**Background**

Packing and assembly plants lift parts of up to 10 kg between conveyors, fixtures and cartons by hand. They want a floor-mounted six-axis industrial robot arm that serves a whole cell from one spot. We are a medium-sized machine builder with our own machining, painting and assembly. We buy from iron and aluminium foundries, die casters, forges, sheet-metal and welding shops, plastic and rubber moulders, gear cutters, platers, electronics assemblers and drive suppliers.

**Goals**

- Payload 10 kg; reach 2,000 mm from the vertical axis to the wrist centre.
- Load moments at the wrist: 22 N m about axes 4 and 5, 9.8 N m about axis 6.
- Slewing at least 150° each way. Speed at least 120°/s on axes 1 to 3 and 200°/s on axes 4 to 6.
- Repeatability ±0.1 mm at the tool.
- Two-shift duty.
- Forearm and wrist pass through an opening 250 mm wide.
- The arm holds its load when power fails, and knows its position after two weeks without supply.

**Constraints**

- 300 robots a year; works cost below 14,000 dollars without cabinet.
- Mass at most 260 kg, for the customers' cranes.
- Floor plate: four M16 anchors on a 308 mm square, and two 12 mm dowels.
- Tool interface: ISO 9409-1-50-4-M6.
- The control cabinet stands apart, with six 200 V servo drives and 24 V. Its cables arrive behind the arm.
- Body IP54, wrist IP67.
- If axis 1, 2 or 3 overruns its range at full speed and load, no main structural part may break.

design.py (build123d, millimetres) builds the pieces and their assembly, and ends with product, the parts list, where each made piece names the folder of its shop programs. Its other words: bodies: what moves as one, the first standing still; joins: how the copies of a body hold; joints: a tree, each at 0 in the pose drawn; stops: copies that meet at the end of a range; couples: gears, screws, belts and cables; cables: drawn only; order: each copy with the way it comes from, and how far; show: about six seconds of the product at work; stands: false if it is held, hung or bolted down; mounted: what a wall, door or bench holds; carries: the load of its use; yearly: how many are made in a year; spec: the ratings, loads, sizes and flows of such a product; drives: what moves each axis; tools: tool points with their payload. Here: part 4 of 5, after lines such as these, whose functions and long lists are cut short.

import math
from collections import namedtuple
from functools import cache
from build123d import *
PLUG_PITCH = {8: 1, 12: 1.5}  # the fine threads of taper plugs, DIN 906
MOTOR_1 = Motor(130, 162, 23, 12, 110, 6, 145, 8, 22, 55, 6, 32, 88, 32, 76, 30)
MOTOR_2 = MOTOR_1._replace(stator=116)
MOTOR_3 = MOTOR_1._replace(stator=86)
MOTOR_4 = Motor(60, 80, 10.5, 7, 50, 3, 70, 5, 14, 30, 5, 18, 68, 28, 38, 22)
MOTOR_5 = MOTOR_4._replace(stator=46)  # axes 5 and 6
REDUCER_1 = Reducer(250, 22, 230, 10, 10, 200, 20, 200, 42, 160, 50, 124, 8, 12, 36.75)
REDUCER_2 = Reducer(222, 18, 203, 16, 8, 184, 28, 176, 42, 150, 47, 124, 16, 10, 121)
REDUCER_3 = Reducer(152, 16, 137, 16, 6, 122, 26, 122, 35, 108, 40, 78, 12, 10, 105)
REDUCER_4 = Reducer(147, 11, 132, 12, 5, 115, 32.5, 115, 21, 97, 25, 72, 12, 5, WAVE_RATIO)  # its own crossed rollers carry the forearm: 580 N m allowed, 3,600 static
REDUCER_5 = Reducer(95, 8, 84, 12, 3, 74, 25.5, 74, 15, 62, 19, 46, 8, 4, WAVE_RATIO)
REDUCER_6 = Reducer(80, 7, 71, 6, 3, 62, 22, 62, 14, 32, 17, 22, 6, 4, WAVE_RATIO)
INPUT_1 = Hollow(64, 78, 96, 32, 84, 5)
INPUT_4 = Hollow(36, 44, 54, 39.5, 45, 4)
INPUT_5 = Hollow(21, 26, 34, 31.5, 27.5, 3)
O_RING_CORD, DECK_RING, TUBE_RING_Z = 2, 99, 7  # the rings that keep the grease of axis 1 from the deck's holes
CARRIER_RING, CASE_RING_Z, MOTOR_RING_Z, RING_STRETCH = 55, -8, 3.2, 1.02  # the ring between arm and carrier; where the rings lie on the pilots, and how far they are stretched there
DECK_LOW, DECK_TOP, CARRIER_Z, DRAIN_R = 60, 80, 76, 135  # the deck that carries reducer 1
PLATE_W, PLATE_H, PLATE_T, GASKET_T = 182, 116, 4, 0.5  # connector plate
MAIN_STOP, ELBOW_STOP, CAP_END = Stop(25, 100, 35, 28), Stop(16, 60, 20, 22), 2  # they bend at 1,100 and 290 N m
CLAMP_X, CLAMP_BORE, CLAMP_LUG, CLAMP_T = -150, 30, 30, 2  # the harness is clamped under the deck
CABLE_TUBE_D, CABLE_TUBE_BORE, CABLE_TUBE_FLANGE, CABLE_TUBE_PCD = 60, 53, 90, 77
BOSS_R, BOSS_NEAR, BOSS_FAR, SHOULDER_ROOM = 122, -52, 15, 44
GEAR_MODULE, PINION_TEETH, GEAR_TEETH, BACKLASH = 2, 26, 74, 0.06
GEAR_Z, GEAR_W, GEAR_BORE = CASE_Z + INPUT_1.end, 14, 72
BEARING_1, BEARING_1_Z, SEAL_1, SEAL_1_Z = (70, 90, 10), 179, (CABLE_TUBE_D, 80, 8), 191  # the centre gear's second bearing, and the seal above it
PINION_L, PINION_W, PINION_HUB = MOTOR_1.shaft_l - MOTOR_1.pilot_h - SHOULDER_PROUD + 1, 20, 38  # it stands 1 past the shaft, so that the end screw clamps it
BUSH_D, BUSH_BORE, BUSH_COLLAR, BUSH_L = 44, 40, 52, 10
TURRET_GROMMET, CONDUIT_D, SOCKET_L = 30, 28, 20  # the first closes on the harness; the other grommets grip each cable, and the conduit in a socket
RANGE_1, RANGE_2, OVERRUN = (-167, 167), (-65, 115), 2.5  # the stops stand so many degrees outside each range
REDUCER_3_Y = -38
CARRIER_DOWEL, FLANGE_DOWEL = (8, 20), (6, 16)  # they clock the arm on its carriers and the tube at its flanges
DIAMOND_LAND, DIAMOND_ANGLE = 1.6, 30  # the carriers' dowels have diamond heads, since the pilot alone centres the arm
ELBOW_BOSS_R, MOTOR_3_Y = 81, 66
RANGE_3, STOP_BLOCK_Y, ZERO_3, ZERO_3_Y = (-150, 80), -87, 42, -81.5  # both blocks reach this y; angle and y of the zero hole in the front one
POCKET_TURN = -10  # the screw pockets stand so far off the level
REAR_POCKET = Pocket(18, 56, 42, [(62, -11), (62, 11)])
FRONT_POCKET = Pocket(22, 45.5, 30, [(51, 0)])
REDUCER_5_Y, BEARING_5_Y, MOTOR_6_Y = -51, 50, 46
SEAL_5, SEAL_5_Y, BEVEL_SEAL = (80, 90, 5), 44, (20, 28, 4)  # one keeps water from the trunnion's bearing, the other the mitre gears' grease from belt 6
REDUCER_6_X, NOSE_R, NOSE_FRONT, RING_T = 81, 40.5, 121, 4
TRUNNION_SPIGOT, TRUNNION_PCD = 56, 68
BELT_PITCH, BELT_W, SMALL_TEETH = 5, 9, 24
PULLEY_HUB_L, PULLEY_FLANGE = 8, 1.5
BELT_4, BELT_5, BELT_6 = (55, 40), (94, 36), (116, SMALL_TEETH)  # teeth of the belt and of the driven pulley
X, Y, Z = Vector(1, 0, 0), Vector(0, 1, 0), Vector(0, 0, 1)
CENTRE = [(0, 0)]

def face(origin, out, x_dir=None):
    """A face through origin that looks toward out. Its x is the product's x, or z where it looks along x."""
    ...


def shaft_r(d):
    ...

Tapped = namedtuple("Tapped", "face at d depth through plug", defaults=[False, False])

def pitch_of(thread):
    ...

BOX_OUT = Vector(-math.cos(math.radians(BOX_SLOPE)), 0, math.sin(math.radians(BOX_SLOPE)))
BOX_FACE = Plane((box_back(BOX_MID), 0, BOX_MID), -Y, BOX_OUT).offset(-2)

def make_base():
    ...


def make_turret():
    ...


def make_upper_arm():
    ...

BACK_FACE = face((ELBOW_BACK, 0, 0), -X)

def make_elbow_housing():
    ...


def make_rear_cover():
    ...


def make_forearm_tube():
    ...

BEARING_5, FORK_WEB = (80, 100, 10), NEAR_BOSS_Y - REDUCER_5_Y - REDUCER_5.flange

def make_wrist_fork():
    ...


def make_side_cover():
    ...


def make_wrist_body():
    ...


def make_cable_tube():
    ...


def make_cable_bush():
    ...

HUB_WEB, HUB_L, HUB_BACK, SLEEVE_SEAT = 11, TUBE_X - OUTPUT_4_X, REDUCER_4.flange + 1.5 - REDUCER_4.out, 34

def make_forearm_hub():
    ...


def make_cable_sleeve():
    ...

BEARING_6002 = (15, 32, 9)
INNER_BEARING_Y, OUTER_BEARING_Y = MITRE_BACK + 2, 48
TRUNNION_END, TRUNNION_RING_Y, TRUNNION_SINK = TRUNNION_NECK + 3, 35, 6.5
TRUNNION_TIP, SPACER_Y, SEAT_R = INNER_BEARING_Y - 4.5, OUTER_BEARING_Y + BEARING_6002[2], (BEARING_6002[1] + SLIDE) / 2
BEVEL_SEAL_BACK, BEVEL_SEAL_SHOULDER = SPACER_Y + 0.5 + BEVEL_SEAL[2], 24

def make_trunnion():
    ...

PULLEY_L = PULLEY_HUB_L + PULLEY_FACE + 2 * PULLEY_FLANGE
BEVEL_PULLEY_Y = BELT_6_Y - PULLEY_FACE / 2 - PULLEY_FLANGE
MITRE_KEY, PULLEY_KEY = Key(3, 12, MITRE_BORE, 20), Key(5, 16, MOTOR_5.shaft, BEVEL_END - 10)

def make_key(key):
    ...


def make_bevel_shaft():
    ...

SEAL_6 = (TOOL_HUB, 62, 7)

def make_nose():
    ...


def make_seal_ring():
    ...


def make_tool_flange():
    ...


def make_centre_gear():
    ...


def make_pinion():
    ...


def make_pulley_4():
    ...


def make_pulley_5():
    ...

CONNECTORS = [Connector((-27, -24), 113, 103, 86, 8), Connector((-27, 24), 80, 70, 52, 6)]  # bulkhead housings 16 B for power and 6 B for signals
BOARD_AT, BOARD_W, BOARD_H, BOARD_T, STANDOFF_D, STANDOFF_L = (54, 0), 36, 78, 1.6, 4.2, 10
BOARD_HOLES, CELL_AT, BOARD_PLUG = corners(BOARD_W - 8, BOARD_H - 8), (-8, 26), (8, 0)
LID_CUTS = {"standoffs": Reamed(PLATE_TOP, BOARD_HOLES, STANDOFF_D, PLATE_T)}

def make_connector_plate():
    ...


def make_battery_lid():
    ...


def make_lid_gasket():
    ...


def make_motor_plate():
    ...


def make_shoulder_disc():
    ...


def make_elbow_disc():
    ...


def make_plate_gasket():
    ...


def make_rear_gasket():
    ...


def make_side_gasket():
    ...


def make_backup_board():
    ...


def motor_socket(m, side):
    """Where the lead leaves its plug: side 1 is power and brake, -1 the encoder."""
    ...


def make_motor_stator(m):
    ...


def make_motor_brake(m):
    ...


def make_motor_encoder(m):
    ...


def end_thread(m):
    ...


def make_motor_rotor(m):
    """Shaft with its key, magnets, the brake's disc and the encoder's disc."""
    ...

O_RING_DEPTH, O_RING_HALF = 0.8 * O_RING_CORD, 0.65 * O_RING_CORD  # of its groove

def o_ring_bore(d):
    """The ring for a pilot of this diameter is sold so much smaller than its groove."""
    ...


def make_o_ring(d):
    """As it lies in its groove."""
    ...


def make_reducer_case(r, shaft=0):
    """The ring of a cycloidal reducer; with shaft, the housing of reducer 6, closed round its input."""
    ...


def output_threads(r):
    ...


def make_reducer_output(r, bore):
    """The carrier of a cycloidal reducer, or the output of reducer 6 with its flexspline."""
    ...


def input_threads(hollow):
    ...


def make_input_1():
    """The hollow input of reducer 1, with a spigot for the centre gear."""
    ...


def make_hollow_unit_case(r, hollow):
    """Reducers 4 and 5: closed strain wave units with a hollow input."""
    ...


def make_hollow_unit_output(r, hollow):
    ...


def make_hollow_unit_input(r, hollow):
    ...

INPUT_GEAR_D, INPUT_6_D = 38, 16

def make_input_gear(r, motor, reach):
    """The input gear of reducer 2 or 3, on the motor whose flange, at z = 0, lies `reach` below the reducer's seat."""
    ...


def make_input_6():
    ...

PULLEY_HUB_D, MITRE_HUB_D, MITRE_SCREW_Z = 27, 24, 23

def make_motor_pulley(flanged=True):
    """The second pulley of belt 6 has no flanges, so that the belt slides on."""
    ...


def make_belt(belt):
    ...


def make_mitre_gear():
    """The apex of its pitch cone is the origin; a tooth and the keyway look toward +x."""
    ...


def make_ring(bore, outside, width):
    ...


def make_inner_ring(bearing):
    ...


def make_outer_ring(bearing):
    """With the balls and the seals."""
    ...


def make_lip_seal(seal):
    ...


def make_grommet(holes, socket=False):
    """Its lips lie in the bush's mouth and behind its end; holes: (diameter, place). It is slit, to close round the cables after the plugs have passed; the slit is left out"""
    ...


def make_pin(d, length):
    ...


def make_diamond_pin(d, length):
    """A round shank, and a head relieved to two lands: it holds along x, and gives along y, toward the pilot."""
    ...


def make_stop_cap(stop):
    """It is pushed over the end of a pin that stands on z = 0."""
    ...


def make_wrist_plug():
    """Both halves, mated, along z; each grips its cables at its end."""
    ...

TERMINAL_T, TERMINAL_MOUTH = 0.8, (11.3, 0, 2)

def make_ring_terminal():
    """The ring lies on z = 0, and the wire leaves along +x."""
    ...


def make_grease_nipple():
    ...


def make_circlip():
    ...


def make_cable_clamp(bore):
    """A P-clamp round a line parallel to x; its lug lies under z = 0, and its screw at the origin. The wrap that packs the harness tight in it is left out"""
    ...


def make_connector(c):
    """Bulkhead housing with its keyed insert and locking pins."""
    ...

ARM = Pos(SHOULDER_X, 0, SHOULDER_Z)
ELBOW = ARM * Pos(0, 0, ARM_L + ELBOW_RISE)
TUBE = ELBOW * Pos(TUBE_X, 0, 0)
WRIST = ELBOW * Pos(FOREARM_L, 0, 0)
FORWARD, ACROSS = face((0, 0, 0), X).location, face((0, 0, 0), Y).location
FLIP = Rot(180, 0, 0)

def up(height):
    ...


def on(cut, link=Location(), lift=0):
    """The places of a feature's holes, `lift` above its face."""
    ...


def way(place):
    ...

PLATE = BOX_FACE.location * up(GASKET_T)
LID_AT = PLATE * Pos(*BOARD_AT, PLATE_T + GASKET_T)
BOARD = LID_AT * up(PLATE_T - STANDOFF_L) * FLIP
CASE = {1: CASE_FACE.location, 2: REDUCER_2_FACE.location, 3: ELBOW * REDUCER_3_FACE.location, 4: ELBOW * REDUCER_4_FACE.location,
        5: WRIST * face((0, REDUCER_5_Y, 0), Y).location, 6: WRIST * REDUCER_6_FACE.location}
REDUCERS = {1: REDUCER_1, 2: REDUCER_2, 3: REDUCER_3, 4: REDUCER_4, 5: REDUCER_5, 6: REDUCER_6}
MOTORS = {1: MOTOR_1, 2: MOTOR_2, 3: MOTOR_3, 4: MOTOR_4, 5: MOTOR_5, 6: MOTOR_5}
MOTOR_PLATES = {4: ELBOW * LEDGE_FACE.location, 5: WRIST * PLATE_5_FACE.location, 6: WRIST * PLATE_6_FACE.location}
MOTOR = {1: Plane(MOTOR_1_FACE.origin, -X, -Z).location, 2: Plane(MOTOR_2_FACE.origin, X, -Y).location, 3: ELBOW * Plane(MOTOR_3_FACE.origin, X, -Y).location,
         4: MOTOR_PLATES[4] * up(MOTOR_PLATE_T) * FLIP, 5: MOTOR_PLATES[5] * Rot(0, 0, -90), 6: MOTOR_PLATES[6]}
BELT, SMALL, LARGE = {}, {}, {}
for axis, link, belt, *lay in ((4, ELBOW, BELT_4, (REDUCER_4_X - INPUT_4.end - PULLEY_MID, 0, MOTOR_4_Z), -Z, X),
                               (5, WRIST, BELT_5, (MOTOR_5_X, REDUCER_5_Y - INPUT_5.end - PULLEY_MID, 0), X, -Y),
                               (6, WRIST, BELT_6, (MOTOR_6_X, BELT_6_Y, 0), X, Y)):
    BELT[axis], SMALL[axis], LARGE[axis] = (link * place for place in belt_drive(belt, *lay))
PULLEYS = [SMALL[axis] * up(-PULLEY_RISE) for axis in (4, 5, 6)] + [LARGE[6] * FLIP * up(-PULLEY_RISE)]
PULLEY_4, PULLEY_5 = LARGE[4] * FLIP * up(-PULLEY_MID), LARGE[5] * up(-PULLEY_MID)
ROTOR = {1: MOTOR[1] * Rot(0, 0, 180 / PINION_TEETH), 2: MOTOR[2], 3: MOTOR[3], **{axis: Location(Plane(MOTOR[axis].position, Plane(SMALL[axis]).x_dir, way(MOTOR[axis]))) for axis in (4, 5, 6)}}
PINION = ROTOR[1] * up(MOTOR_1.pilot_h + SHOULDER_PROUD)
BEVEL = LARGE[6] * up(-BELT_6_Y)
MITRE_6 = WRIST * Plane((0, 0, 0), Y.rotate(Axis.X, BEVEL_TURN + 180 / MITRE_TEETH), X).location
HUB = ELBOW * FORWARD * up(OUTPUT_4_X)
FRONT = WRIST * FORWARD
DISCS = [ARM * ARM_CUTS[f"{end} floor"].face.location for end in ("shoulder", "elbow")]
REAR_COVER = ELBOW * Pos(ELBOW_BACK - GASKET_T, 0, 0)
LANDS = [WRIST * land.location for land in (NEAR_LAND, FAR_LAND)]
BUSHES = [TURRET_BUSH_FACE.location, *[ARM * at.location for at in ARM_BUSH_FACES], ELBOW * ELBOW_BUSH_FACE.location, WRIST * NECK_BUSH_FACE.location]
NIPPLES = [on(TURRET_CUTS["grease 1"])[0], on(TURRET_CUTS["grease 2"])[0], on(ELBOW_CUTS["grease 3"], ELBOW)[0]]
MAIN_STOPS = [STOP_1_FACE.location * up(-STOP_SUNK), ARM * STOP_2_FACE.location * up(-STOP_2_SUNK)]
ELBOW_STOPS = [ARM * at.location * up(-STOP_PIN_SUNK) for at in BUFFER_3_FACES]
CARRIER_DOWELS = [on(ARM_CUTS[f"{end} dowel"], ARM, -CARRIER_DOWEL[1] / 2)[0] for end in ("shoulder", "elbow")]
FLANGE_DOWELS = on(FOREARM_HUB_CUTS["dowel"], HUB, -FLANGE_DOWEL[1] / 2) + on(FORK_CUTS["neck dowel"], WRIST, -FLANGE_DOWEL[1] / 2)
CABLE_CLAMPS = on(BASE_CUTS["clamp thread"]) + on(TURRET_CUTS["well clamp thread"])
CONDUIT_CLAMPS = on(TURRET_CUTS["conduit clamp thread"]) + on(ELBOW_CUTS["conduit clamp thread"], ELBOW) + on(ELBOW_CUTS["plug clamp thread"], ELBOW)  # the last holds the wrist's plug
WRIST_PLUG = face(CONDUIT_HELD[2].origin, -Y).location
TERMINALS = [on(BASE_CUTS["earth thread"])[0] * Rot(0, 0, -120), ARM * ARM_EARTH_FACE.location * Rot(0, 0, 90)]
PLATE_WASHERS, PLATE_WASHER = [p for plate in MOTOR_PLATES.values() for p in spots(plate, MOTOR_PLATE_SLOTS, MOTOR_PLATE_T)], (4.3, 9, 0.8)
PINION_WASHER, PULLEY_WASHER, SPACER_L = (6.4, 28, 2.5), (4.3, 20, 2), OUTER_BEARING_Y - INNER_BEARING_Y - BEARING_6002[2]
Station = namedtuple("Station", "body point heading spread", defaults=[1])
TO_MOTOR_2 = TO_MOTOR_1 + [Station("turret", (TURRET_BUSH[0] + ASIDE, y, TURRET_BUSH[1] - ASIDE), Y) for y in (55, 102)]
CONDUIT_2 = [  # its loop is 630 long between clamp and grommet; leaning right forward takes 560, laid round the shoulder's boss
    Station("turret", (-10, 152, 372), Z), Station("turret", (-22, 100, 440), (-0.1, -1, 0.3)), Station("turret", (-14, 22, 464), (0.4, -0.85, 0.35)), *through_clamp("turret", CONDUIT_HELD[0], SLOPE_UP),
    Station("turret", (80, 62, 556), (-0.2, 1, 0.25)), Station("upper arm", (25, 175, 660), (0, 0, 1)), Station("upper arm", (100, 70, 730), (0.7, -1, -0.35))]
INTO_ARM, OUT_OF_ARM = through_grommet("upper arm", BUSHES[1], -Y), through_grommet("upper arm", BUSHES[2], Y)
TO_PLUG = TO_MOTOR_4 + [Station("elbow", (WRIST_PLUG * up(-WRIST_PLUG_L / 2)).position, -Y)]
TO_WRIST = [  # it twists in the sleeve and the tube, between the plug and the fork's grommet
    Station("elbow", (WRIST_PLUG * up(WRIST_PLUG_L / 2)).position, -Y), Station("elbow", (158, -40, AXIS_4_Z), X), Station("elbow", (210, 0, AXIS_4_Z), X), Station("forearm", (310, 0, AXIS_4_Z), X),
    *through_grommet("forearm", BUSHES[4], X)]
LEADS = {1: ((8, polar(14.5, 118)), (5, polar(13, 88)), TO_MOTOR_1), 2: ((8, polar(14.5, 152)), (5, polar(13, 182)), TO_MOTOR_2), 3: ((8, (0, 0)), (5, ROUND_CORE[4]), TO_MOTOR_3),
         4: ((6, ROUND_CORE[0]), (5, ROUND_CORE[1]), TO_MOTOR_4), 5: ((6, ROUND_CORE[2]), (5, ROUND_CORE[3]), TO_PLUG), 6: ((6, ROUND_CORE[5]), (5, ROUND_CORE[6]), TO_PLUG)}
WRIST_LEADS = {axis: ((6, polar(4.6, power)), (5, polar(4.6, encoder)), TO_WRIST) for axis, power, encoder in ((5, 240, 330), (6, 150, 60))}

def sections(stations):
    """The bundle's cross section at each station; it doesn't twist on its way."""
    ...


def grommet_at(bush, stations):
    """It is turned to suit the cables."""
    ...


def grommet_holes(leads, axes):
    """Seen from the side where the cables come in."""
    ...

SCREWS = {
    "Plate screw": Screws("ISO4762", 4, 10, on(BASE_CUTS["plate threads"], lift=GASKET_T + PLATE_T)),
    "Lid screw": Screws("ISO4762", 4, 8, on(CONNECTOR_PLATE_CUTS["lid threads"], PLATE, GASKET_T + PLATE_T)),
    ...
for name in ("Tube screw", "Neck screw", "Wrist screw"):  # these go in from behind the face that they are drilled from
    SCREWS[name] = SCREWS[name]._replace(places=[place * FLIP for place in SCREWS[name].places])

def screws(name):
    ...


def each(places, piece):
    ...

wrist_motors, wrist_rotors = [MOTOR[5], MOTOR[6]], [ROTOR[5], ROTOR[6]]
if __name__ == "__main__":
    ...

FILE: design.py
    assembly = Compound(children=[
        make_base(),  # Base-1
        BOX_FACE.location * make_plate_gasket(),  # Plate gasket-1
        PLATE * make_connector_plate(),  # Connector plate-1
        PLATE * Pos(*CONNECTORS[0].at, PLATE_T) * make_connector(CONNECTORS[0]),  # Power connector-1
        PLATE * Pos(*CONNECTORS[1].at, PLATE_T) * make_connector(CONNECTORS[1]),  # Signal connector-1
        LID_AT * up(-GASKET_T) * make_lid_gasket(),  # Lid gasket-1
        LID_AT * make_battery_lid(),  # Battery lid-1
        *each([p * FLIP for p in on(LID_CUTS["standoffs"], LID_AT)], make_ring(3, STANDOFF_D, STANDOFF_L)),  # Standoff
        BOARD * make_backup_board(),  # Backup board-1
        *each(MAIN_STOPS, make_pin(*MAIN_STOP[:2])),  # Main stop pin
        MAIN_STOPS[0] * make_stop_cap(MAIN_STOP),  # Base buffer-1
        MAIN_STOPS[1] * make_stop_cap(MAIN_STOP),  # Shoulder buffer-1
        *each(TERMINALS, make_ring_terminal()),  # Earth terminal
        *each([clamp * FLIP for clamp in CABLE_CLAMPS], make_cable_clamp(CLAMP_BORE)),  # Cable clamp
        *each([clamp * FLIP for clamp in CONDUIT_CLAMPS], make_cable_clamp(CONDUIT_D)),  # Conduit clamp
        WRIST_PLUG * make_wrist_plug(),  # Wrist plug-1
        up(DECK_LOW) * make_cable_tube(),  # Cable tube-1
        up(DECK_LOW + TUBE_RING_Z) * make_o_ring(CABLE_TUBE_D + 2),  # Cable tube O-ring-1
        up(CARRIER_Z + O_RING_DEPTH / 2) * make_o_ring(DECK_RING),  # Deck O-ring-1
        CASE[1] * make_reducer_case(REDUCER_1),  # Reducer 1 case-1
        CASE[1] * make_reducer_output(REDUCER_1, INPUT_1.shaft),  # Reducer 1 output-1
        CASE[1] * make_input_1(),  # Reducer 1 input-1
        CASE[1] * up(CASE_RING_Z) * make_o_ring(REDUCER_1.back_d),  # Reducer 1 O-ring-1
        up(GEAR_Z) * make_centre_gear(),  # Centre gear-1
        up(BEARING_1_Z) * make_outer_ring(BEARING_1),  # Gear bearing outer-1
        up(BEARING_1_Z) * make_inner_ring(BEARING_1),  # Gear bearing inner-1
        make_turret(),  # Turret-1
        up(SEAL_1_Z) * make_lip_seal(SEAL_1),  # Turret seal-1
        MOTOR[1] * make_motor_stator(MOTOR_1),  # Motor 1 stator-1
        MOTOR[1] * make_motor_brake(MOTOR_1),  # Motor 1 brake-1
        MOTOR[1] * make_motor_encoder(MOTOR_1),  # Motor 1 encoder-1
        ROTOR[1] * make_motor_rotor(MOTOR_1),  # Motor 1 rotor-1
        PINION * make_pinion(),  # Pinion-1
        PINION * up(PINION_L) * make_ring(*PINION_WASHER),  # Pinion washer-1
        CASE[2] * make_reducer_case(REDUCER_2),  # Reducer 2 case-1
        CASE[2] * make_reducer_output(REDUCER_2, INPUT_GEAR_D),  # Reducer 2 output-1
        ROTOR[2] * make_input_gear(REDUCER_2, MOTOR_2, BOSS_FAR - BOSS_NEAR),  # Reducer 2 input-1
        CASE[2] * up(CASE_RING_Z) * make_o_ring(REDUCER_2.back_d),  # Reducer 2 O-ring-1
        MOTOR[2] * make_motor_stator(MOTOR_2),  # Motor 2 stator-1
        MOTOR[2] * make_motor_brake(MOTOR_2),  # Motor 2 brake-1
        MOTOR[2] * make_motor_encoder(MOTOR_2),  # Motor 2 encoder-1
        ROTOR[2] * make_motor_rotor(MOTOR_2),  # Motor 2 rotor-1
        ARM * make_upper_arm(),  # Upper arm-1
        DISCS[0] * make_shoulder_disc(),  # Shoulder disc-1
        DISCS[1] * make_elbow_disc(),  # Elbow disc-1
        *each(CARRIER_DOWELS, make_diamond_pin(*CARRIER_DOWEL)),  # Carrier dowel
        *each([CASE[axis] * up(REDUCERS[axis].out - O_RING_DEPTH / 2) for axis in (2, 3)], make_o_ring(CARRIER_RING)),  # Carrier O-ring
        *each(ELBOW_STOPS, make_pin(*ELBOW_STOP[:2])),  # Stop pin
        *each(ELBOW_STOPS, make_stop_cap(ELBOW_STOP)),  # Elbow buffer
        CASE[3] * make_reducer_case(REDUCER_3),  # Reducer 3 case-1
        CASE[3] * make_reducer_output(REDUCER_3, INPUT_GEAR_D),  # Reducer 3 output-1
        ROTOR[3] * make_input_gear(REDUCER_3, MOTOR_3, MOTOR_3_Y - REDUCER_3_Y),  # Reducer 3 input-1
        CASE[3] * up(CASE_RING_Z) * make_o_ring(REDUCER_3.back_d),  # Reducer 3 O-ring-1
        MOTOR[3] * make_motor_stator(MOTOR_3),  # Motor 3 stator-1
        MOTOR[3] * make_motor_brake(MOTOR_3),  # Motor 3 brake-1
        MOTOR[3] * make_motor_encoder(MOTOR_3),  # Motor 3 encoder-1
        ROTOR[3] * make_motor_rotor(MOTOR_3),  # Motor 3 rotor-1
        *each([MOTOR[k] * up(MOTOR_RING_Z) for k in (1, 2, 3)], make_o_ring(MOTOR_1.pilot)),  # Motor O-ring
        ELBOW * make_elbow_housing(),  # Elbow housing-1
        ELBOW * BACK_FACE.location * make_rear_gasket(),  # Rear gasket-1
        REAR_COVER * make_rear_cover(),  # Rear cover-1
        CASE[4] * make_hollow_unit_case(REDUCER_4, INPUT_4),  # Reducer 4 case-1
        CASE[4] * make_hollow_unit_output(REDUCER_4, INPUT_4),  # Reducer 4 output-1
        PULLEY_4 * FLIP * up(INPUT_4.end) * make_hollow_unit_input(REDUCER_4, INPUT_4),  # Reducer 4 input-1
        PULLEY_4 * make_pulley_4(),  # Pulley 4-1
        BELT[4] * make_belt(BELT_4),  # Belt 4-1
        MOTOR[4] * make_motor_stator(MOTOR_4),  # Motor 4 stator-1
        MOTOR[4] * make_motor_brake(MOTOR_4),  # Motor 4 brake-1
        MOTOR[4] * make_motor_encoder(MOTOR_4),  # Motor 4 encoder-1
        ROTOR[4] * make_motor_rotor(MOTOR_4),  # Motor 4 rotor-1
        HUB * make_forearm_hub(),  # Forearm hub-1
        HUB * up(HUB_WEB) * make_cable_sleeve(),  # Cable sleeve-1
        TUBE * make_forearm_tube(),  # Forearm tube-1
        *each(FLANGE_DOWELS, make_pin(*FLANGE_DOWEL)),  # Flange dowel
        WRIST * make_wrist_fork(),  # Wrist fork-1
        *each(LANDS, make_side_gasket()),  # Side gasket
        *each([land * up(GASKET_T) for land in LANDS], make_side_cover()),  # Side cover
        *each(wrist_motors, make_motor_stator(MOTOR_5)),  # Wrist motor stator
        *each(wrist_motors, make_motor_brake(MOTOR_5)),  # Wrist motor brake
        *each(wrist_motors, make_motor_encoder(MOTOR_5)),  # Wrist motor encoder
        *each(wrist_rotors, make_motor_rotor(MOTOR_5)),  # Wrist motor rotor
        *each(MOTOR_PLATES.values(), make_motor_plate()),  # Motor plate
        *each(PLATE_WASHERS, make_ring(*PLATE_WASHER)),  # Motor plate washer
        *each(PULLEYS[:3], make_motor_pulley()),  # Small pulley
        PULLEYS[3] * make_motor_pulley(False),  # Pulley 6-1
        BELT[5] * make_belt(BELT_5),  # Belt 5-1
        BELT[6] * make_belt(BELT_6),  # Belt 6-1
        CASE[5] * make_hollow_unit_case(REDUCER_5, INPUT_5),  # Reducer 5 case-1
        CASE[5] * Rot(0, 0, 22.5) * make_hollow_unit_output(REDUCER_5, INPUT_5),  # Reducer 5 output-1
        PULLEY_5 * FLIP * up(INPUT_5.end) * make_hollow_unit_input(REDUCER_5, INPUT_5),  # Reducer 5 input-1
        PULLEY_5 * make_pulley_5(),  # Pulley 5-1
        WRIST * make_wrist_body(),  # Wrist body-1
        WRIST * ACROSS * up(BEARING_5_Y) * make_outer_ring(BEARING_5),  # Wrist bearing outer-1
        WRIST * ACROSS * up(BEARING_5_Y) * make_inner_ring(BEARING_5),  # Wrist bearing inner-1
        WRIST * ACROSS * up(SEAL_5_Y) * make_lip_seal(SEAL_5),  # Wrist seal-1
        WRIST * ACROSS * make_trunnion(),  # Trunnion-1
        WRIST * ACROSS * up(BEVEL_SEAL_BACK - BEVEL_SEAL[2]) * make_lip_seal(BEVEL_SEAL),  # Bevel seal-1
        WRIST * ACROSS * up(TRUNNION_RING_Y) * make_o_ring(TRUNNION_SPIGOT),  # Trunnion O-ring-1
        *each([BEVEL * up(INNER_BEARING_Y), BEVEL * up(OUTER_BEARING_Y)], make_outer_ring(BEARING_6002)),  # Shaft bearing outer
        *each([BEVEL * up(INNER_BEARING_Y), BEVEL * up(OUTER_BEARING_Y)], make_inner_ring(BEARING_6002)),  # Shaft bearing inner
        BEVEL * up(INNER_BEARING_Y + BEARING_6002[2]) * make_ring(28, 31.8, SPACER_L),  # Outer spacer-1
        BEVEL * up(INNER_BEARING_Y + BEARING_6002[2]) * make_ring(15.2, 19, SPACER_L),  # Inner spacer-1
        BEVEL * up(INNER_BEARING_Y - 1.2) * make_circlip(),  # Circlip-1
        BEVEL * make_bevel_shaft(),  # Bevel shaft-1
        BEVEL * make_key(MITRE_KEY),  # Mitre key-1
        BEVEL * make_key(PULLEY_KEY),  # Pulley key-1
        BEVEL * up(SPACER_Y) * make_ring(14.2, BEVEL_SEAL[0], BEVEL_PULLEY_Y - SPACER_Y),  # Spacer-1
        BEVEL * up(BEVEL_PULLEY_Y + PULLEY_L) * make_ring(*PULLEY_WASHER),  # Pulley washer-1
        *each([BEVEL, MITRE_6], make_mitre_gear()),  # Mitre gear
        CASE[6] * make_reducer_case(REDUCER_6, INPUT_6_D),  # Reducer 6 case-1
        CASE[6] * make_reducer_output(REDUCER_6, INPUT_6_D),  # Reducer 6 output-1
        MITRE_6 * up(REDUCER_6_X) * make_input_6(),  # Reducer 6 input-1
        CASE[6] * up(CASE_RING_Z) * make_o_ring(REDUCER_6.back_d),  # Reducer 6 O-ring-1
        FRONT * make_nose(),  # Nose-1
        FRONT * up(NOSE_FRONT - SEAL_6[2]) * make_lip_seal(SEAL_6),  # Nose seal-1
        FRONT * up(NOSE_FRONT) * make_seal_ring(),  # Seal ring-1
        FRONT * make_tool_flange(),  # Tool flange-1
        *each(BUSHES, make_cable_bush()),  # Cable bush
        BUSHES[0] * make_grommet([(TURRET_GROMMET, (0, 0))]),  # Turret grommet-1
        *each([grommet_at(bush, TO_PLUG) for bush in BUSHES[1:3]], make_grommet(grommet_holes(LEADS, (3, 4, 5, 6)), True)),  # Grommet
        grommet_at(BUSHES[3], TO_PLUG) * make_grommet(grommet_holes(LEADS, (4, 5, 6)), True),  # Elbow grommet-1
        grommet_at(BUSHES[4], TO_WRIST) * make_grommet(grommet_holes(WRIST_LEADS, (5, 6))),  # Wrist grommet-1
        *each(NIPPLES, make_grease_nipple()),  # Grease nipple
        *screws("Plate screw"),  # Plate screw
        *screws("Lid screw"),  # Lid screw
        *screws("Connector screw"),  # Connector screw
        *screws("Board screw"),  # Board screw
        *screws("Clamp screw"),  # Clamp screw
        *screws("Earth screw"),  # Earth screw
        *screws("Grease plug"),  # Grease plug
        *screws("Base plug"),  # Base plug
        *screws("Wrist grease plug"),  # Wrist grease plug
        *screws("Deck bolt"),  # Deck bolt
        *screws("Cable tube screw"),  # Cable tube screw
        *screws("Turret bolt"),  # Turret bolt
        *screws("Gear screw"),  # Gear screw
        *screws("Pinion screw"),  # Pinion screw
        *screws("Draw bolt"),  # Draw bolt
        *screws("Motor bolt"),  # Motor bolt
        *screws("Shoulder case bolt"),  # Shoulder case bolt
        *screws("Shoulder bolt"),  # Shoulder bolt
        *screws("Elbow case bolt"),  # Elbow case bolt
        *screws("Elbow bolt"),  # Elbow bolt
        *screws("Disc screw"),  # Disc screw
        *screws("Roll case screw"),  # Roll case screw
        *screws("Hub screw"),  # Hub screw
        *screws("Roll pulley screw"),  # Roll pulley screw
        *screws("Pulley screw"),  # Pulley screw
        *screws("Motor screw"),  # Motor screw
        *screws("Motor plate screw"),  # Motor plate screw
        *screws("Set screw"),  # Set screw
        *screws("Rear cover screw"),  # Rear cover screw

        *screws("Tube screw"),  # Tube screw
        *screws("Neck screw"),  # Neck screw
        *screws("Pitch case screw"),  # Pitch case screw
        *screws("Wrist screw"),  # Wrist screw
        *screws("Trunnion screw"),  # Trunnion screw
        *screws("End screw"),  # End screw
        *screws("Nose screw"),  # Nose screw
        *screws("Ring screw"),  # Ring screw
        *screws("Flange screw"),  # Flange screw
        *screws("Side cover screw"),  # Side cover screw
    ])


# ================================================================ product
ORANGE, DARK = "#ee6a12 paint", "#4a4d4f paint"
IRON, CAST_ALUMINIUM, ALUMINIUM, STEEL, GEAR_STEEL = "ductile iron", "aluminium A356", "aluminium 6061-T6", "steel C45", "case-hardening steel 16MnCr5"
MADE = {
    "Base": (IRON, ORANGE), "Turret": (IRON, ORANGE), "Upper arm": (IRON, ORANGE),
    "Elbow housing": (CAST_ALUMINIUM, ORANGE), "Rear cover": (CAST_ALUMINIUM, ORANGE), "Forearm tube": (CAST_ALUMINIUM, ORANGE),
    "Wrist fork": (CAST_ALUMINIUM, ORANGE), "Side cover": (CAST_ALUMINIUM, ORANGE), "Wrist body": (CAST_ALUMINIUM, ORANGE),
    "Shoulder disc": ("aluminium 5052-H32", ORANGE), "Elbow disc": ("aluminium 5052-H32", ORANGE),
    "Connector plate": ("mild steel S235", "zinc steel"), "Motor plate": ("mild steel S235", "zinc steel"),
    "Plate gasket": ("rubber NBR", "black rubber"), "Rear gasket": ("rubber NBR", "black rubber"), "Side gasket": ("rubber NBR", "black rubber"),
    "Cable tube": (STEEL, "blackened steel"), "Cable bush": (ALUMINIUM, "aluminium"), "Cable sleeve": ("acetal (POM)", "white plastic"),
    "Centre gear": (GEAR_STEEL, "steel"), "Pinion": (GEAR_STEEL, "steel"), "Pulley 4": (ALUMINIUM, "aluminium"), "Pulley 5": (ALUMINIUM, "aluminium"),
    "Forearm hub": (STEEL, ORANGE), "Trunnion": (STEEL, "blackened steel"), "Bevel shaft": (STEEL, "steel"),
    "Nose": (ALUMINIUM, ORANGE), "Seal ring": (STEEL, "blackened steel"), "Tool flange": (STEEL, "nickel"), "Backup board": ("FR4", "green"),
    "Battery lid": ("mild steel S235", "zinc steel"), "Lid gasket": ("rubber NBR", "black rubber"),
}


def xyz(vector):
    return [round(v, 3) for v in vector]


def threads(cut, male=False):
    return [{"male": male, "d": cut.d, "pitch": pitch_of(cut), "from": xyz(p.position), "to": xyz((p * up(-cut.depth)).position)} for p in on(cut)]


def stud(d, length, plug=False):
    return threads(Tapped(Plane.XY, CENTRE, d, length, plug=plug), True)


def bought(name, material, finish, grams, tapped=None):
    return {"bought": name, "material": material, "finish": finish, "grams": round(grams, 1), **({"threads": tapped} if tapped else {})}


def motor_pieces(name, sold_as, grams, large=None):
    sold_as += f", 200 V, with {'shaft oil seal, ' if large else ''}thermal cut-out, 24 V spring brake and absolute encoder"
    return {f"{name} stator": bought(sold_as, "steel", DARK, 0.58 * grams), f"{name} brake": bought(sold_as, "steel", DARK, 0.17 * grams),
            f"{name} encoder": bought(sold_as, "aluminium", "#26282a paint", 0.04 * grams),
            f"{name} rotor": bought(sold_as, "steel", "bright steel", 0.21 * grams, large and threads(end_thread(large)))}


def reducer_pieces(axis, sold_as, grams, hollow=None):
    finish = "#303335 paint" if axis < 4 else ORANGE if axis == 4 else "grey steel"  # the rim of reducer 4 is painted with the elbow
    return {f"Reducer {axis} case": bought(sold_as, "alloy steel", finish, grams[0]),
            f"Reducer {axis} output": bought(sold_as, "bearing steel", finish if axis < 4 else "bright steel", grams[1], threads(output_threads(REDUCERS[axis]))),
            f"Reducer {axis} input": bought(sold_as, "alloy steel", "bright steel", grams[2], hollow and threads(input_threads(hollow)))}


def bearing_pieces(name, sold_as, grams):
    return {f"{name} outer": bought(sold_as, "bearing steel", "ground steel", 0.6 * grams), f"{name} inner": bought(sold_as, "bearing steel", "ground steel", 0.4 * grams)}


def seal_piece(size, grams):
    return bought("rotary shaft seal {} x {} x {}, type A, nbr".format(*size), "rubber", "black rubber", grams)


def o_ring_piece(d):
    return {"bought": f"ORING {o_ring_bore(d)}x{O_RING_CORD}"}


def pin_piece(d, length):
    return {"bought": f"ISO2338 {d}x{length}"}


def diamond_pin_piece(d, length):
    return bought(f"diamond locating pin, hardened, shank {d} m6 x {length / 2:g}, head {2 * shaft_r(d):g} x {length / 2:g}, lands {DIAMOND_LAND}", "steel", "ground steel", 0.005 * d ** 2 * length)


def cap_piece(stop, grams):
    return bought(f"push-on cap for a {stop.d} pin, polyurethane, {stop.cap_d} x {stop.cap_l}", "rubber", "#ee6a12 plastic", grams)


def grommet_piece(cables, grams, socket=f", with a socket for {CONDUIT_D} conduit"):
    return bought(f"split strain-relief grommet for a {BUSH_BORE} hole and {cables} cables{socket}", "rubber", "black rubber", grams)


def clamp_piece(bore):
    return bought(f"cable clamp, P-shaped, rubber lined, {bore} x 15, for M5", "steel", "zinc steel", 0.8 * bore)


def belt_piece(belt):
    return bought(f"timing belt round-tooth 5 mm, 9 wide, endless, {BELT_PITCH * belt[0]} long, {belt[0]} teeth", "rubber", "black rubber", 0.15 * belt[0])


def set_screw_thread(r, z):
    return threads(Tapped(face((r, 0, z), X), CENTRE, 4, 5))


PAINTED_OVER = ("Disc screw", "Side cover screw", "Rear cover screw", "Tube screw", "Neck screw")  # bought black; their heads are touched up after assembly


def screw_piece(name, s):
    if s.standard == "DIN906":
        return bought(f"taper pipe plug DIN 906, M{s.d} x {PLUG_PITCH[s.d]}, hexagon socket", "steel", "zinc steel", 0.005 * s.d ** 2 * s.length, stud(s.d, s.length, True))
    return {"bought": f"{s.standard} M{s.d}x{s.length}", "finish": ORANGE if name in PAINTED_OVER else "blackened steel"}


PIECES = {
    **{name: {"folder": name.lower().replace(" ", "_"), "material": material, "finish": finish} for name, (material, finish) in MADE.items()},
    **motor_pieces("Motor 1", "servo motor 1.5 kW, 7.2 N m, to 3000 rpm, 6 A, 130 frame", 7500, MOTOR_1),
    **motor_pieces("Motor 2", "servo motor 2 kW, 9.6 N m, to 3000 rpm, 9 A, 130 frame", 9500, MOTOR_2),
    **motor_pieces("Motor 3", "servo motor 1 kW, 4.8 N m, to 3000 rpm, 5 A, 130 frame", 6500, MOTOR_3),
    **motor_pieces("Motor 4", "servo motor 400 W, 1.27 N m, to 5000 rpm, 2.6 A, 60 frame", 1700),
    **motor_pieces("Wrist motor", "servo motor 200 W, 0.64 N m, to 5000 rpm, 1.6 A, 60 frame", 1250),
    **reducer_pieces(1, "cycloidal reducer, hollow, size 100, 36.75 to 1, 980 N m, with main bearings and seal", (8500, 8500, 1200), INPUT_1),
    **reducer_pieces(2, "cycloidal reducer, two-stage, size 100, 121 to 1, 1000 N m, with main bearings and seal", (5200, 7400, 500)),
    **reducer_pieces(3, "cycloidal reducer, two-stage, size 42, 105 to 1, 412 N m, with main bearings and seal", (2000, 3600, 700)),
    **reducer_pieces(4, "strain wave reducer, sealed hollow-shaft unit 32, 50 to 1, 76 N m, with crossed roller bearing", (2850, 860, 400), INPUT_4),
    **reducer_pieces(5, "strain wave reducer, sealed hollow-shaft unit 20, 50 to 1, 25 N m, with crossed roller bearing", (938, 276, 120), INPUT_5),
    **reducer_pieces(6, "strain wave reducer, shaft-input unit 17, 50 to 1, 16 N m, with crossed roller bearing", (480, 170, 140)),
    **bearing_pieces("Gear bearing", "thin section bearing {} x {} x {}, radial, open, clearance C3".format(*BEARING_1), 135),
    **bearing_pieces("Wrist bearing", "thin section bearing {} x {} x {}, radial, sealed, clearance C3".format(*BEARING_5), 150),
    **bearing_pieces("Shaft bearing", "deep groove ball bearing {} x {} x {}, sealed, clearance C3".format(*BEARING_6002), 30),
    "Turret seal": seal_piece(SEAL_1, 39), "Nose seal": seal_piece(SEAL_6, 26), "Wrist seal": seal_piece(SEAL_5, 10), "Bevel seal": seal_piece(BEVEL_SEAL, 2),
    **{f"Reducer {axis} O-ring": o_ring_piece(REDUCERS[axis].back_d) for axis in (1, 2, 3, 6)}, "Motor O-ring": o_ring_piece(MOTOR_1.pilot),
    "Deck O-ring": o_ring_piece(DECK_RING), "Cable tube O-ring": o_ring_piece(CABLE_TUBE_D + 2), "Carrier O-ring": o_ring_piece(CARRIER_RING), "Trunnion O-ring": o_ring_piece(TRUNNION_SPIGOT),
    "Belt 4": belt_piece(BELT_4), "Belt 5": belt_piece(BELT_5), "Belt 6": belt_piece(BELT_6),
    "Small pulley": bought("timing pulley HTD 5M, 24 teeth, 9 mm belt, bore 14, keyway", "aluminium 6061", "aluminium", 42, set_screw_thread(PULLEY_HUB_D / 2, PULLEY_HUB_L - 3)),
    "Pulley 6": bought("timing pulley HTD 5M, 24 teeth, 9 mm belt, no flanges, bore 14, keyway", "aluminium 6061", "aluminium", 36, set_screw_thread(PULLEY_HUB_D / 2, PULLEY_HUB_L - 3)),
    "Mitre gear": bought("mitre gear, module 1.5, 20 teeth, hardened, bore 10, keyway", "steel", "blackened steel", 48, set_screw_thread(MITRE_HUB_D / 2, MITRE_SCREW_Z)),
    "Mitre key": bought("parallel key DIN 6885 A 3 x 3 x 12", "steel", "bright steel", 0.8), "Pulley key": bought("parallel key DIN 6885 A 5 x 5 x 16", "steel", "bright steel", 3),
    "Outer spacer": bought("spacer ring 28 x 32 x 9", "steel", "bright steel", 12), "Inner spacer": bought("spacer ring 15 x 19 x 9", "steel", "bright steel", 7),
    "Circlip": bought("internal retaining ring for a 32 bore, 1.2 thick", "spring steel", "blackened steel", 2.2),
    "Grommet": grommet_piece(8, 28), "Elbow grommet": grommet_piece(6, 29), "Wrist grommet": grommet_piece(4, 21, ""),
    "Turret grommet": bought(f"split cable grommet for a {BUSH_BORE} hole, bore {TURRET_GROMMET}", "rubber", "black rubber", 11),
    "Earth terminal": bought("crimp ring terminal M5, bare, 1.5-2.5 mm2", "copper, tinned", "tin", 0.9), "Motor plate washer": {"bought": "ISO7089 M4"},
    "Cable clamp": clamp_piece(CLAMP_BORE), "Conduit clamp": clamp_piece(CONDUIT_D),
    "Wrist plug": bought("in-line circular connector, plug and socket, keyed, 26 poles and earth, 250 V, 10 A, with cable grips", "aluminium", "nickel", 85),
    "Spacer": bought("spacer ring 14 x 20 x 7, hardened and ground", "steel", "bright steel", 8.5),
    "Pinion washer": bought("shaft end washer 6.4 x 28 x 2.5", "steel", "zinc steel", 11), "Pulley washer": bought("shaft end washer 4.3 x 20 x 2", "steel", "zinc steel", 5),
    "Base buffer": cap_piece(MAIN_STOP, 17), "Shoulder buffer": cap_piece(MAIN_STOP, 17), "Elbow buffer": cap_piece(ELBOW_STOP, 4),
    "Main stop pin": pin_piece(*MAIN_STOP[:2]), "Stop pin": pin_piece(*ELBOW_STOP[:2]), "Carrier dowel": diamond_pin_piece(*CARRIER_DOWEL), "Flange dowel": pin_piece(*FLANGE_DOWEL),
    "Grease nipple": bought("cone grease nipple, straight, M6 x 1", "steel", "zinc steel", 3, stud(6, 5.5)),
    "Power connector": bought("heavy-duty modular panel connector, size 16 B, 500 V, 6 poles of 40 A, 20 poles of 16 A and earth, with its gasket", "aluminium", "grey paint", 260),
    "Signal connector": bought("heavy-duty panel connector, size 6 B, 24 poles, 250 V, 10 A, with its gasket", "aluminium", "grey paint", 180),
    "Standoff": {"bought": f"STANDOFF M3x{STANDOFF_L}"},  # self-clinching, and closed by its screw; the head that sinks into the plate is left out
    **{name: screw_piece(name, s) for name, s in SCREWS.items()},
}


def one(*names):
    return [f"{name}-1" for name in names]


def some(name, first, last=None):
    return [f"{name}-{k}" for k in range(first, (last or first) + 1)]


def every(*names):
    return [copy for name in names for copy in some(name, 1, len(SCREWS[name].places))]


def motor_part(axis, part):
    return f"Motor {axis} {part}-1" if axis < 5 else f"Wrist motor {part}-{axis - 4}"


def motor_fixed(axis):
    """What stands still of a motor, with its seal or plate and its screws."""
    rest = [f"Motor O-ring-{axis}", *some("Motor bolt", 4 * axis - 3, 4 * axis)] if axis < 4 else [
        f"Motor plate-{axis - 3}", f"Belt {axis}-1", *some("Motor screw", 4 * axis - 15, 4 * axis - 12), *some("Motor plate screw", 3 * axis - 11, 3 * axis - 9),
        *some("Motor plate washer", 3 * axis - 11, 3 * axis - 9)]
    return [motor_part(axis, part) for part in ("stator", "brake", "encoder")] + rest


BODIES = {
    "base": one("Base"),
    "turret": one("Turret", "Turret seal", "Gear bearing outer", "Reducer 1 case", "Reducer 1 O-ring", "Reducer 2 case", "Reducer 2 O-ring", "Cable bush", "Turret grommet", "Conduit clamp")
    + some("Grease nipple", 1, 2) + ["Cable clamp-2"] + some("Clamp screw", 2, 3) + every("Turret bolt", "Shoulder case bolt") + motor_fixed(1) + motor_fixed(2),
    "input 1": one("Reducer 1 input", "Centre gear", "Gear bearing inner") + every("Gear screw"),
    "rotor 1": one("Motor 1 rotor", "Pinion", "Pinion washer", "Pinion screw"),
    "upper arm": one("Upper arm", "Reducer 2 output", "Reducer 3 output", "Shoulder disc", "Elbow disc", "Shoulder buffer") + some("Cable bush", 2, 3)
    + [copy for name in ("Grommet", "Stop pin", "Elbow buffer", "Carrier dowel", "Carrier O-ring") for copy in some(name, 1, 2)]
    + ["Main stop pin-2", "Earth terminal-2", "Earth screw-2"] + every("Shoulder bolt", "Elbow bolt", "Disc screw", "Grease plug"),
    "rotor 2": one("Motor 2 rotor", "Reducer 2 input", "Draw bolt"),
    "elbow": one("Elbow housing", "Rear cover", "Rear gasket", "Reducer 3 case", "Reducer 3 O-ring", "Reducer 4 case", "Elbow grommet", "Wrist plug") + ["Cable bush-4", "Grease nipple-3"]
    + some("Conduit clamp", 2, 3) + some("Clamp screw", 4, 5) + every("Elbow case bolt", "Roll case screw", "Rear cover screw") + motor_fixed(3) + motor_fixed(4),
    "rotor 3": one("Motor 3 rotor", "Reducer 3 input") + ["Draw bolt-2"],
    "forearm": one("Forearm tube", "Forearm hub", "Cable sleeve", "Reducer 4 output", "Wrist fork", "Wrist grommet", "Reducer 5 case", "Wrist bearing outer", "Wrist seal") + ["Cable bush-5"] + some("Side cover", 1, 2)
    + some("Side gasket", 1, 2) + some("Flange dowel", 1, 2) + every("Hub screw", "Tube screw", "Neck screw", "Pitch case screw", "Side cover screw") + motor_fixed(5) + motor_fixed(6),
    "input 4": one("Reducer 4 input", "Pulley 4") + every("Roll pulley screw"),
    "input 5": one("Reducer 5 input", "Pulley 5") + every("Pulley screw"),
    **{f"rotor {axis}": [motor_part(axis, "rotor"), f"Small pulley-{axis - 3}", f"Set screw-{axis - 3}"] for axis in (4, 5, 6)},
    "wrist": one("Wrist body", "Reducer 5 output", "Trunnion", "Trunnion O-ring", "Bevel seal", "Wrist bearing inner", "Reducer 6 case", "Reducer 6 O-ring", "Nose", "Nose seal", "Seal ring", "Outer spacer", "Circlip")
    + some("Shaft bearing outer", 1, 2) + every("Wrist screw", "Trunnion screw", "Nose screw", "Ring screw", "Wrist grease plug"),
    "bevel shaft": one("Bevel shaft", "Mitre gear", "Mitre key", "Pulley key", "Pulley 6", "Spacer", "Inner spacer", "Pulley washer", "End screw") + some("Shaft bearing inner", 1, 2) + some("Set screw", 4, 5),
    "input 6": ["Reducer 6 input-1", "Mitre gear-2", "Set screw-6"],
    "flange": one("Tool flange", "Reducer 6 output") + every("Flange screw"),
}


def hinge(name, fixed, moves, place, axis, travel=None):
    return {"name": name, "type": "hinge", "on": fixed, "moves": moves, "at": xyz(place.position), "axis": xyz(axis), **({"range": travel} if travel else {})}


# Axes 2, 3 and 5 count forward and down as plus.
JOINTS = [
    hinge("axis 1", "base", "turret", CASE[1], Z, list(RANGE_1)), hinge("input 1", "turret", "input 1", CASE[1], Z), hinge("rotor 1", "turret", "rotor 1", MOTOR[1], Z),
    hinge("axis 2", "turret", "upper arm", CASE[2], Y, list(RANGE_2)), hinge("rotor 2", "turret", "rotor 2", MOTOR[2], Y),
    hinge("axis 3", "upper arm", "elbow", CASE[3], Y, list(RANGE_3)), hinge("rotor 3", "elbow", "rotor 3", MOTOR[3], Y),
    hinge("axis 4", "elbow", "forearm", CASE[4], X, [-190, 190]), hinge("input 4", "elbow", "input 4", CASE[4], X), hinge("rotor 4", "elbow", "rotor 4", MOTOR[4], X),
    hinge("axis 5", "forearm", "wrist", WRIST, Y, [-105, 130]), hinge("input 5", "forearm", "input 5", CASE[5], Y), hinge("rotor 5", "forearm", "rotor 5", MOTOR[5], Y),
    hinge("axis 6", "wrist", "flange", CASE[6], X, [-360, 360]), hinge("input 6", "wrist", "input 6", CASE[6], X),
    hinge("bevel shaft", "wrist", "bevel shaft", BEVEL * up(OUTER_BEARING_Y), Y), hinge("rotor 6", "forearm", "rotor 6", MOTOR[6], Y),
]
STOPS = [{"joint": f"axis {axis}", "at": end + math.copysign(OVERRUN, end), "between": pair} for axis, ends, pairs in (
    (1, RANGE_1, 2 * [one("Turret", "Base buffer")]), (2, RANGE_2, 2 * [one("Shoulder buffer", "Turret")]), (3, RANGE_3, [["Elbow housing-1", f"Elbow buffer-{k}"] for k in (2, 1)]))
    for end, pair in zip(ends, pairs)]


def through_reducer(axis, follows, sign):
    return {"follows": follows, "drive": f"axis {axis}", "ratio": sign * REDUCERS[axis].ratio, "between": one(f"Reducer {axis} input", f"Reducer {axis} output"), "unit": True}


COUPLES = [
    through_reducer(1, "input 1", -1), through_reducer(2, "rotor 2", 1), through_reducer(3, "rotor 3", -1),
    through_reducer(4, "input 4", -1), through_reducer(5, "input 5", -1), through_reducer(6, "input 6", -1),
    {"follows": "rotor 1", "drive": "input 1", "ratio": -GEAR_TEETH / PINION_TEETH, "between": one("Pinion", "Centre gear")},
    {"follows": "rotor 4", "drive": "input 4", "between": ["Small pulley-1", "Pulley 4-1"], "belt": "Belt 4-1"},
    {"follows": "rotor 5", "drive": "input 5", "between": ["Small pulley-2", "Pulley 5-1"], "belt": "Belt 5-1"},
    {"follows": "bevel shaft", "drive": "input 6", "ratio": -1, "between": ["Mitre gear-1", "Mitre gear-2"]},
    {"follows": "rotor 6", "drive": "bevel shaft", "between": ["Small pulley-3", "Pulley 6-1"], "belt": "Belt 6-1"},
]

# Rated and peak torque (N m) are the motor's times the ratio at 80% (70% through a strain wave unit), or the reducer's if that is less.
# At these speeds (degrees a second) the motors run at 2,350, 2,720, 2,960, 3,890, 3,000 and 4,330 rpm. The drive limits axis 1, to spare its stop pin.
RATINGS = {1: (600, 1800, 135), 2: (920, 2500, 135), 3: (400, 1030, 169), 4: (74, 216, 280), 5: (25, 56, 240), 6: (16, 34, 520)}
DRIVES = [{"joint": f"axis {axis}", "by": [motor_part(axis, "stator"), motor_part(axis, "rotor")], "rated": rated, "peak": peak, "speed": speed, "brake": True,
           **({"with": "axis 5"} if axis == 6 else {})} for axis, (rated, peak, speed) in RATINGS.items()]

JOINS = [[a, b, "press"] for a, b in [
    *[(copy, "Battery lid-1") for copy in some("Standoff", 1, 4)], one("Turret seal", "Turret"), one("Nose seal", "Nose"), one("Wrist seal", "Wrist fork"), one("Bevel seal", "Trunnion"),
    *zip(some("Cable bush", 1, 5), one("Turret", "Upper arm", "Upper arm", "Elbow housing", "Wrist fork")),
    *zip(some("Main stop pin", 1, 2), one("Base", "Upper arm")), *zip(one("Base buffer", "Shoulder buffer"), some("Main stop pin", 1, 2)),
    *[(copy, "Upper arm-1") for copy in some("Stop pin", 1, 2) + some("Carrier dowel", 1, 2)], *zip(some("Elbow buffer", 1, 2), some("Stop pin", 1, 2)),
    *zip(some("Flange dowel", 1, 2), one("Forearm hub", "Wrist fork")),
    one("Gear bearing inner", "Centre gear"), one("Wrist bearing inner", "Trunnion"), *[(copy, "Bevel shaft-1") for copy in some("Shaft bearing inner", 1, 2)]]]
GROMMETS = one("Turret grommet") + some("Grommet", 1, 2) + one("Elbow grommet", "Wrist grommet")
JOINS += [[a, b, "snap"] for a, b in [*zip(GROMMETS, some("Cable bush", 1, 5)), one("Cable sleeve", "Forearm hub")]] + [["Conduit clamp-3", "Wrist plug-1", "clamp"]]


# ---------------------------------------------------------------- order of assembly
def put(copies, side=None, travel=60):
    return {"put": copies, **({"from": xyz(side), "travel": travel} if side is not None else {})}


def drive_in(name, first=1, last=None):
    s = SCREWS[name]
    return put(some(name, first, last or len(s.places)), way(s.places[first - 1]), s.length + 2)


def into_pockets(name, pocket):
    """The screws of the tube are laid into their pockets, and then run in."""
    s, n = SCREWS[name], len(pocket.screws)
    return [{"put": some(name, n * k + 1, n * k + n), "path": [xyz(way(s.places[0]) * (s.length + 2)), xyz(Z.rotate(Axis.X, 90 + POCKET_TURN + 60 * k) * 40)]} for k in range(6)]


def built(name, steps, side, travel):
    """A group that is put together on the bench, and then goes in."""
    return [{"group": name, "steps": steps}, put([f"@{name}"], side, travel)]


def reducer_parts(axis):
    return one(*[f"Reducer {axis} {part}" for part in ("case", "output", "input")])


def motor_parts(axis):
    return [motor_part(axis, part) for part in ("stator", "brake", "encoder", "rotor")]


def sealed(copies, o_ring):
    return [put(copies), {"put": [o_ring], "in_place": "opened"}]  # it is stretched over the pilot


def large_motor(axis, gear):
    """Its gear is screwed to the shaft on the bench."""
    back = -way(MOTOR[axis])
    return [*built(f"motor {axis}", [*sealed(motor_parts(axis), f"Motor O-ring-{axis}"), *gear], back, 230 if axis == 1 else 150), drive_in("Motor bolt", 4 * axis - 3, 4 * axis)]


def cycloidal_drive(axis, bolts):
    return [*built(f"reducer {axis}", sealed(reducer_parts(axis)[:2], f"Reducer {axis} O-ring-1"), -Y, 150), drive_in(bolts),
            *large_motor(axis, [put(one(f"Reducer {axis} input"), -Y, 60), put([f"Draw bolt-{axis - 1}"], -Y, 100)])]


def clamped(copy, k, travel=30):
    return [put([copy], way(SCREWS["Clamp screw"].places[k - 1]), travel), drive_in("Clamp screw", k, k)]


def small_motor(axis):
    k, shaft = axis - 3, way(MOTOR[axis])
    steps = [put(motor_parts(axis)), put([f"Motor plate-{k}"], shaft, 40), drive_in("Motor screw", 4 * k - 3, 4 * k), put([f"Small pulley-{k}"], shaft, 30), drive_in("Set screw", k, k)]
    return [*built(f"motor {axis}", steps, way(MOTOR_PLATES[axis]), 140), put(some("Motor plate washer", 3 * k - 2, 3 * k), way(MOTOR_PLATES[axis]), 10), drive_in("Motor plate screw", 3 * k - 2, 3 * k),
            {"put": [f"Belt {axis}-1"], "in_place": "wound"}]  # the endless belt is laid on slack, and the plate is then drawn back and clamped


ORDER = [
    put(one("Base")), put(one("Main stop pin"), Z, 110), put(one("Base buffer"), Z, 40), drive_in("Base plug"), put(one("Earth terminal"), -Z, 70), drive_in("Earth screw", 1, 1),
    put(one("Deck O-ring"), Z, 110),
    *built("turret", [
        put(one("Turret")), put(one("Turret seal"), -Z, 80), put(one("Cable bush"), Y, 20), put(["Grease nipple-1"], -X, 15), put(["Grease nipple-2"], Y, 15),
        {"put": ["Cable clamp-2"], "path": [[-100, 0, 0], [0, 0, 150]]}, drive_in("Clamp screw", 2, 2), *clamped("Conduit clamp-1", 3),
        *built("reducer 1", [*sealed(reducer_parts(1), "Reducer 1 O-ring-1"), put(one("Centre gear"), Z, 20), drive_in("Gear screw"), put(one("Gear bearing outer", "Gear bearing inner"), Z, 20)], -Z, 90),
        drive_in("Turret bolt")], Z, 130),
    drive_in("Deck bolt"), *built("cable tube", sealed(one("Cable tube"), "Cable tube O-ring-1"), -Z, 230), drive_in("Cable tube screw"), *clamped("Cable clamp-1", 1, 70),
    *large_motor(1, [put(one("Pinion"), -Z, 55), put(one("Pinion washer"), -Z, 10), drive_in("Pinion screw")]),
    *cycloidal_drive(2, "Shoulder case bolt"), put(["Carrier O-ring-1"], -Y, 30),
    *built("upper arm", [put(one("Upper arm")), put(some("Cable bush", 2, 3) + some("Stop pin", 1, 2) + some("Carrier dowel", 1, 2) + ["Main stop pin-2", "Earth terminal-2"], Y, 60),
                         put(some("Elbow buffer", 1, 2) + one("Shoulder buffer"), Y, 35), drive_in("Earth screw", 2, 2)], -Y, 60),
    drive_in("Shoulder bolt"), drive_in("Grease plug", 1, 1), put(one("Shoulder disc"), -Y, 140), drive_in("Disc screw", 1, 3),
    *built("elbow", [
        put(one("Elbow housing")), put(["Cable bush-4"], Y, 20), put(["Grease nipple-3"], -X, 15), *clamped("Conduit clamp-2", 4),
        *cycloidal_drive(3, "Elbow case bolt"), put(["Carrier O-ring-2"], -Y, 30),
        *built("reducer 4", [put(reducer_parts(4)), put(one("Pulley 4"), -X, 15), drive_in("Roll pulley screw")], X, 110), drive_in("Roll case screw"),
        *built("hub", [put(one("Forearm hub")), put(one("Flange dowel"), X, 15)], X, 45), drive_in("Hub screw"), put(one("Cable sleeve"), X, 125), *small_motor(4),
        *built("wrist plug", [put(one("Wrist plug")), put(["Conduit clamp-3"], Y, 45)], -X, 90), drive_in("Clamp screw", 5, 5)], Y, 60),
    drive_in("Elbow bolt"), drive_in("Grease plug", 2, 2), put(one("Elbow disc"), -Y, 130), drive_in("Disc screw", 4, 6),
    put(one("Forearm tube"), X, 20), *into_pockets("Tube screw", REAR_POCKET),
    *built("wrist", [
        put(one("Wrist fork")), put(one("Wrist seal"), Y, 40), put(["Cable bush-5", "Flange dowel-2"], -X, 25), put(one("Wrist grommet"), -X, 30),
        *built("wrist body", [put(one("Wrist body")), drive_in("Wrist grease plug", 1, 1), drive_in("Wrist grease plug", 2, 2)], X, 130),
        put(reducer_parts(5), -Y, 60), drive_in("Pitch case screw"), drive_in("Wrist screw"), put(one("Pulley 5"), -Y, 15), drive_in("Pulley screw"),
        *built("reducer 6", [*sealed(reducer_parts(6), "Reducer 6 O-ring-1"), put(["Mitre gear-2"], -X, 25), drive_in("Set screw", 6, 6)], X, 95),
        *built("nose", [put(one("Nose")), put(one("Nose seal"), X, 15)], X, 20), drive_in("Nose screw"), put(one("Seal ring"), X, 10), drive_in("Ring screw"),
        put(one("Tool flange"), X, 40), drive_in("Flange screw"),
        *built("trunnion", [  # each bearing is pressed on by its inner ring, and then slides into its seat
            put(one("Trunnion")), put(one("Bevel seal"), -Y, 45), put(one("Wrist bearing outer", "Wrist bearing inner"), -Y, 40), {"put": one("Trunnion O-ring"), "in_place": "opened"},
            *built("bevel shaft", [put(one("Bevel shaft")), put(["Shaft bearing outer-1", "Shaft bearing inner-1"], Y, 60), put(one("Outer spacer", "Inner spacer"), Y, 50),
                                   put(["Shaft bearing outer-2", "Shaft bearing inner-2"], Y, 40), put(one("Mitre key"), Plane(BEVEL).x_dir, 10)], -Y, 65),
            {"put": one("Circlip"), "in_place": "opened"},  # squeezed in with pliers
            put(["Mitre gear-1"], -Y, 25), drive_in("Set screw", 5, 5),
            put(one("Spacer"), Y, 35), put(one("Pulley key"), Plane(BEVEL).x_dir, 10), put(one("Pulley 6"), Y, 30), drive_in("Set screw", 4, 4),
            put(one("Pulley washer"), Y, 10), drive_in("End screw")], Y, 75), drive_in("Trunnion screw"),
        *small_motor(5), *small_motor(6)], X, 20),
    *into_pockets("Neck screw", FRONT_POCKET),
    *[step for k, side in ((1, -Y), (2, Y)) for step in (put([f"Side gasket-{k}"], side, 30), put([f"Side cover-{k}"], side, 30), drive_in("Side cover screw", 6 * k - 5, 6 * k))],
    put(GROMMETS[:4], Y, 18), put(one("Rear gasket"), -X, 40), put(one("Rear cover"), -X, 40), drive_in("Rear cover screw"),
    put(one("Plate gasket"), BOX_OUT, 10),
    *built("connector plate", [put(one("Connector plate")), put(one("Power connector", "Signal connector"), BOX_OUT, 20), drive_in("Connector screw")], BOX_OUT, 50),
    drive_in("Plate screw"), put(one("Lid gasket"), BOX_OUT, 10),
    *built("battery lid", [put(one("Battery lid")), put(some("Standoff", 1, 4), BOX_OUT, 15), put(one("Backup board"), -BOX_OUT, 20), drive_in("Board screw")], BOX_OUT, 50), drive_in("Lid screw"),
]

# ---------------------------------------------------------------- harness
# The cabinet is left out. All rails come from it through the two connectors:
#   200 V three-phase from its six drives and earth -> power connector -> one cable to each motor:
#     motors 1, 2: 6, 9 A rated, 18, 27 A peak for seconds, on the six poles of 40 A; motor 3: 5 A rated, 15 A peak, on poles of 16 A; all three 4 x 1.5 mm2;
#     motors 4, 5, 6: 2.6, 1.6, 1.6 A rated, 8, 5, 5 A peak, on poles of 16 A, 4 x 0.5 mm2.
#   24 V, 3.5 A from its six brake relays -> power connector (six poles, and two for the return) -> a pair in each motor's cable (0.8 A on axes 1 to 3, 0.3 A on 4 to 6).
#   5 V, 0.9 A and a data pair from each drive -> signal connector -> one screened cable to each encoder, which also reports the motor's thermal cut-out.
#   3.6 V, 0.3 mA from the lithium cell on the backup board, through its fuse and diode -> spliced behind the signal connector -> a pair in each encoder's cable.
#   Earth from the power connector -> each motor's frame, which bonds turret, elbow and forearm; base and upper arm have a wire and a screw of their own.
# Each drive measures its motor's current and trips on overload. The two-channel stop circuit in the cabinet cuts the drives and the brake rail, and all six brakes fall.
# The four cables of the wrist part at the plug in the elbow, so that belt 4 is slipped over their end when it is changed.
CARRIER = {1: "turret", 2: "turret", 3: "elbow", 4: "elbow", 5: "forearm", 6: "forearm"}


def along(stations, spot=(0, 0)):
    """The points of one cable, which keeps its place in the bundle."""
    return [[station.body, xyz(plane.from_local_coords(Vector(spot) * station.spread)), xyz(plane.z_dir)] for station, plane in zip(stations, sections(stations))]


def into_motor(axis, side):
    plug, into = (MOTOR[axis] * Pos(motor_socket(MOTORS[axis], side))).position, Plane(MOTOR[axis]).x_dir
    near = {2: [(plug + Vector(-62, -5, -28), Vector(0.6, 0.1, 0.8))], 3: [(plug + Vector(-42, -45, 6), Vector(0.2, 1, 0))],
            4: [(plug + Vector(3, 24, -27), Vector(-0.3, -1, 0))],
            5: [(plug + Vector(-100, -10, 9), Vector(1, 0, 0.4)), (plug + Vector(-21, 0, 20), X)]}.get(axis, [])
    return [[CARRIER[axis], xyz(point), xyz(heading.normalized())] for point, heading in [*near, (plug, into)]]


def lead(axis, side, leads):
    """Side 1 is power and brake, -1 the encoder."""
    (d, spot), stations = leads[axis][side < 0], leads[axis][2]
    start = PLATE * Pos(*CONNECTORS[side < 0].at) * Pos(13 * ((axis - 1) // 2 - 1), (-6, 6)[axis % 2], PLATE_T - 12)
    first = [] if stations is TO_WRIST else [["base", xyz(start.position), xyz(-BOX_OUT)]]
    last = [] if stations is TO_PLUG else into_motor(axis, side)
    return {"d": d, "finish": "black rubber" if side > 0 else "grey plastic", "through": first + along(stations, spot) + last}


def conduit(stations):
    """Slit corrugated polyamide tube round a loop."""
    return {"d": CONDUIT_D, "finish": "black plastic", "through": along(stations)}


def backup_lead(side, colour):
    """From the board's plug to the signal connector, slack enough to draw the lid 100 out: side 1 is plus, -1 minus."""
    points = [(BOARD * Pos(BOARD_PLUG[0] + 1.25 * side, BOARD_PLUG[1], BOARD_T), -BOX_OUT), (PLATE * Pos(42, 12, -72 - 1.25 * side), Y),
              (PLATE * Pos(*CONNECTORS[1].at) * Pos(21 - 1.25 * side, 0, PLATE_T - 12), BOX_OUT)]
    return {"d": 1.5, "finish": f"{colour} plastic", "through": [["base", xyz(place.position), xyz(heading)] for place, heading in points]}


def earth_lead(k, body, between):
    start, terminal = PLATE * Pos(*CONNECTORS[0].at) * Pos(30, 6 * (2 * k - 1), PLATE_T - 12), TERMINALS[k] * Pos(TERMINAL_MOUTH)
    return {"d": 3, "finish": "green plastic", "through": [["base", xyz(start.position), xyz(-BOX_OUT)], *between, [body, xyz(terminal.position), xyz(-Plane(terminal).x_dir)]]}


# The arm's earth wire leaves the conduit's slit at the grommet, where the loop no longer moves.
ARM_EARTH_WAY = [*TO_MOTOR_2, *CONDUIT_2, Station("upper arm", INTO_ARM[0].point + Y * 30, -Y)]
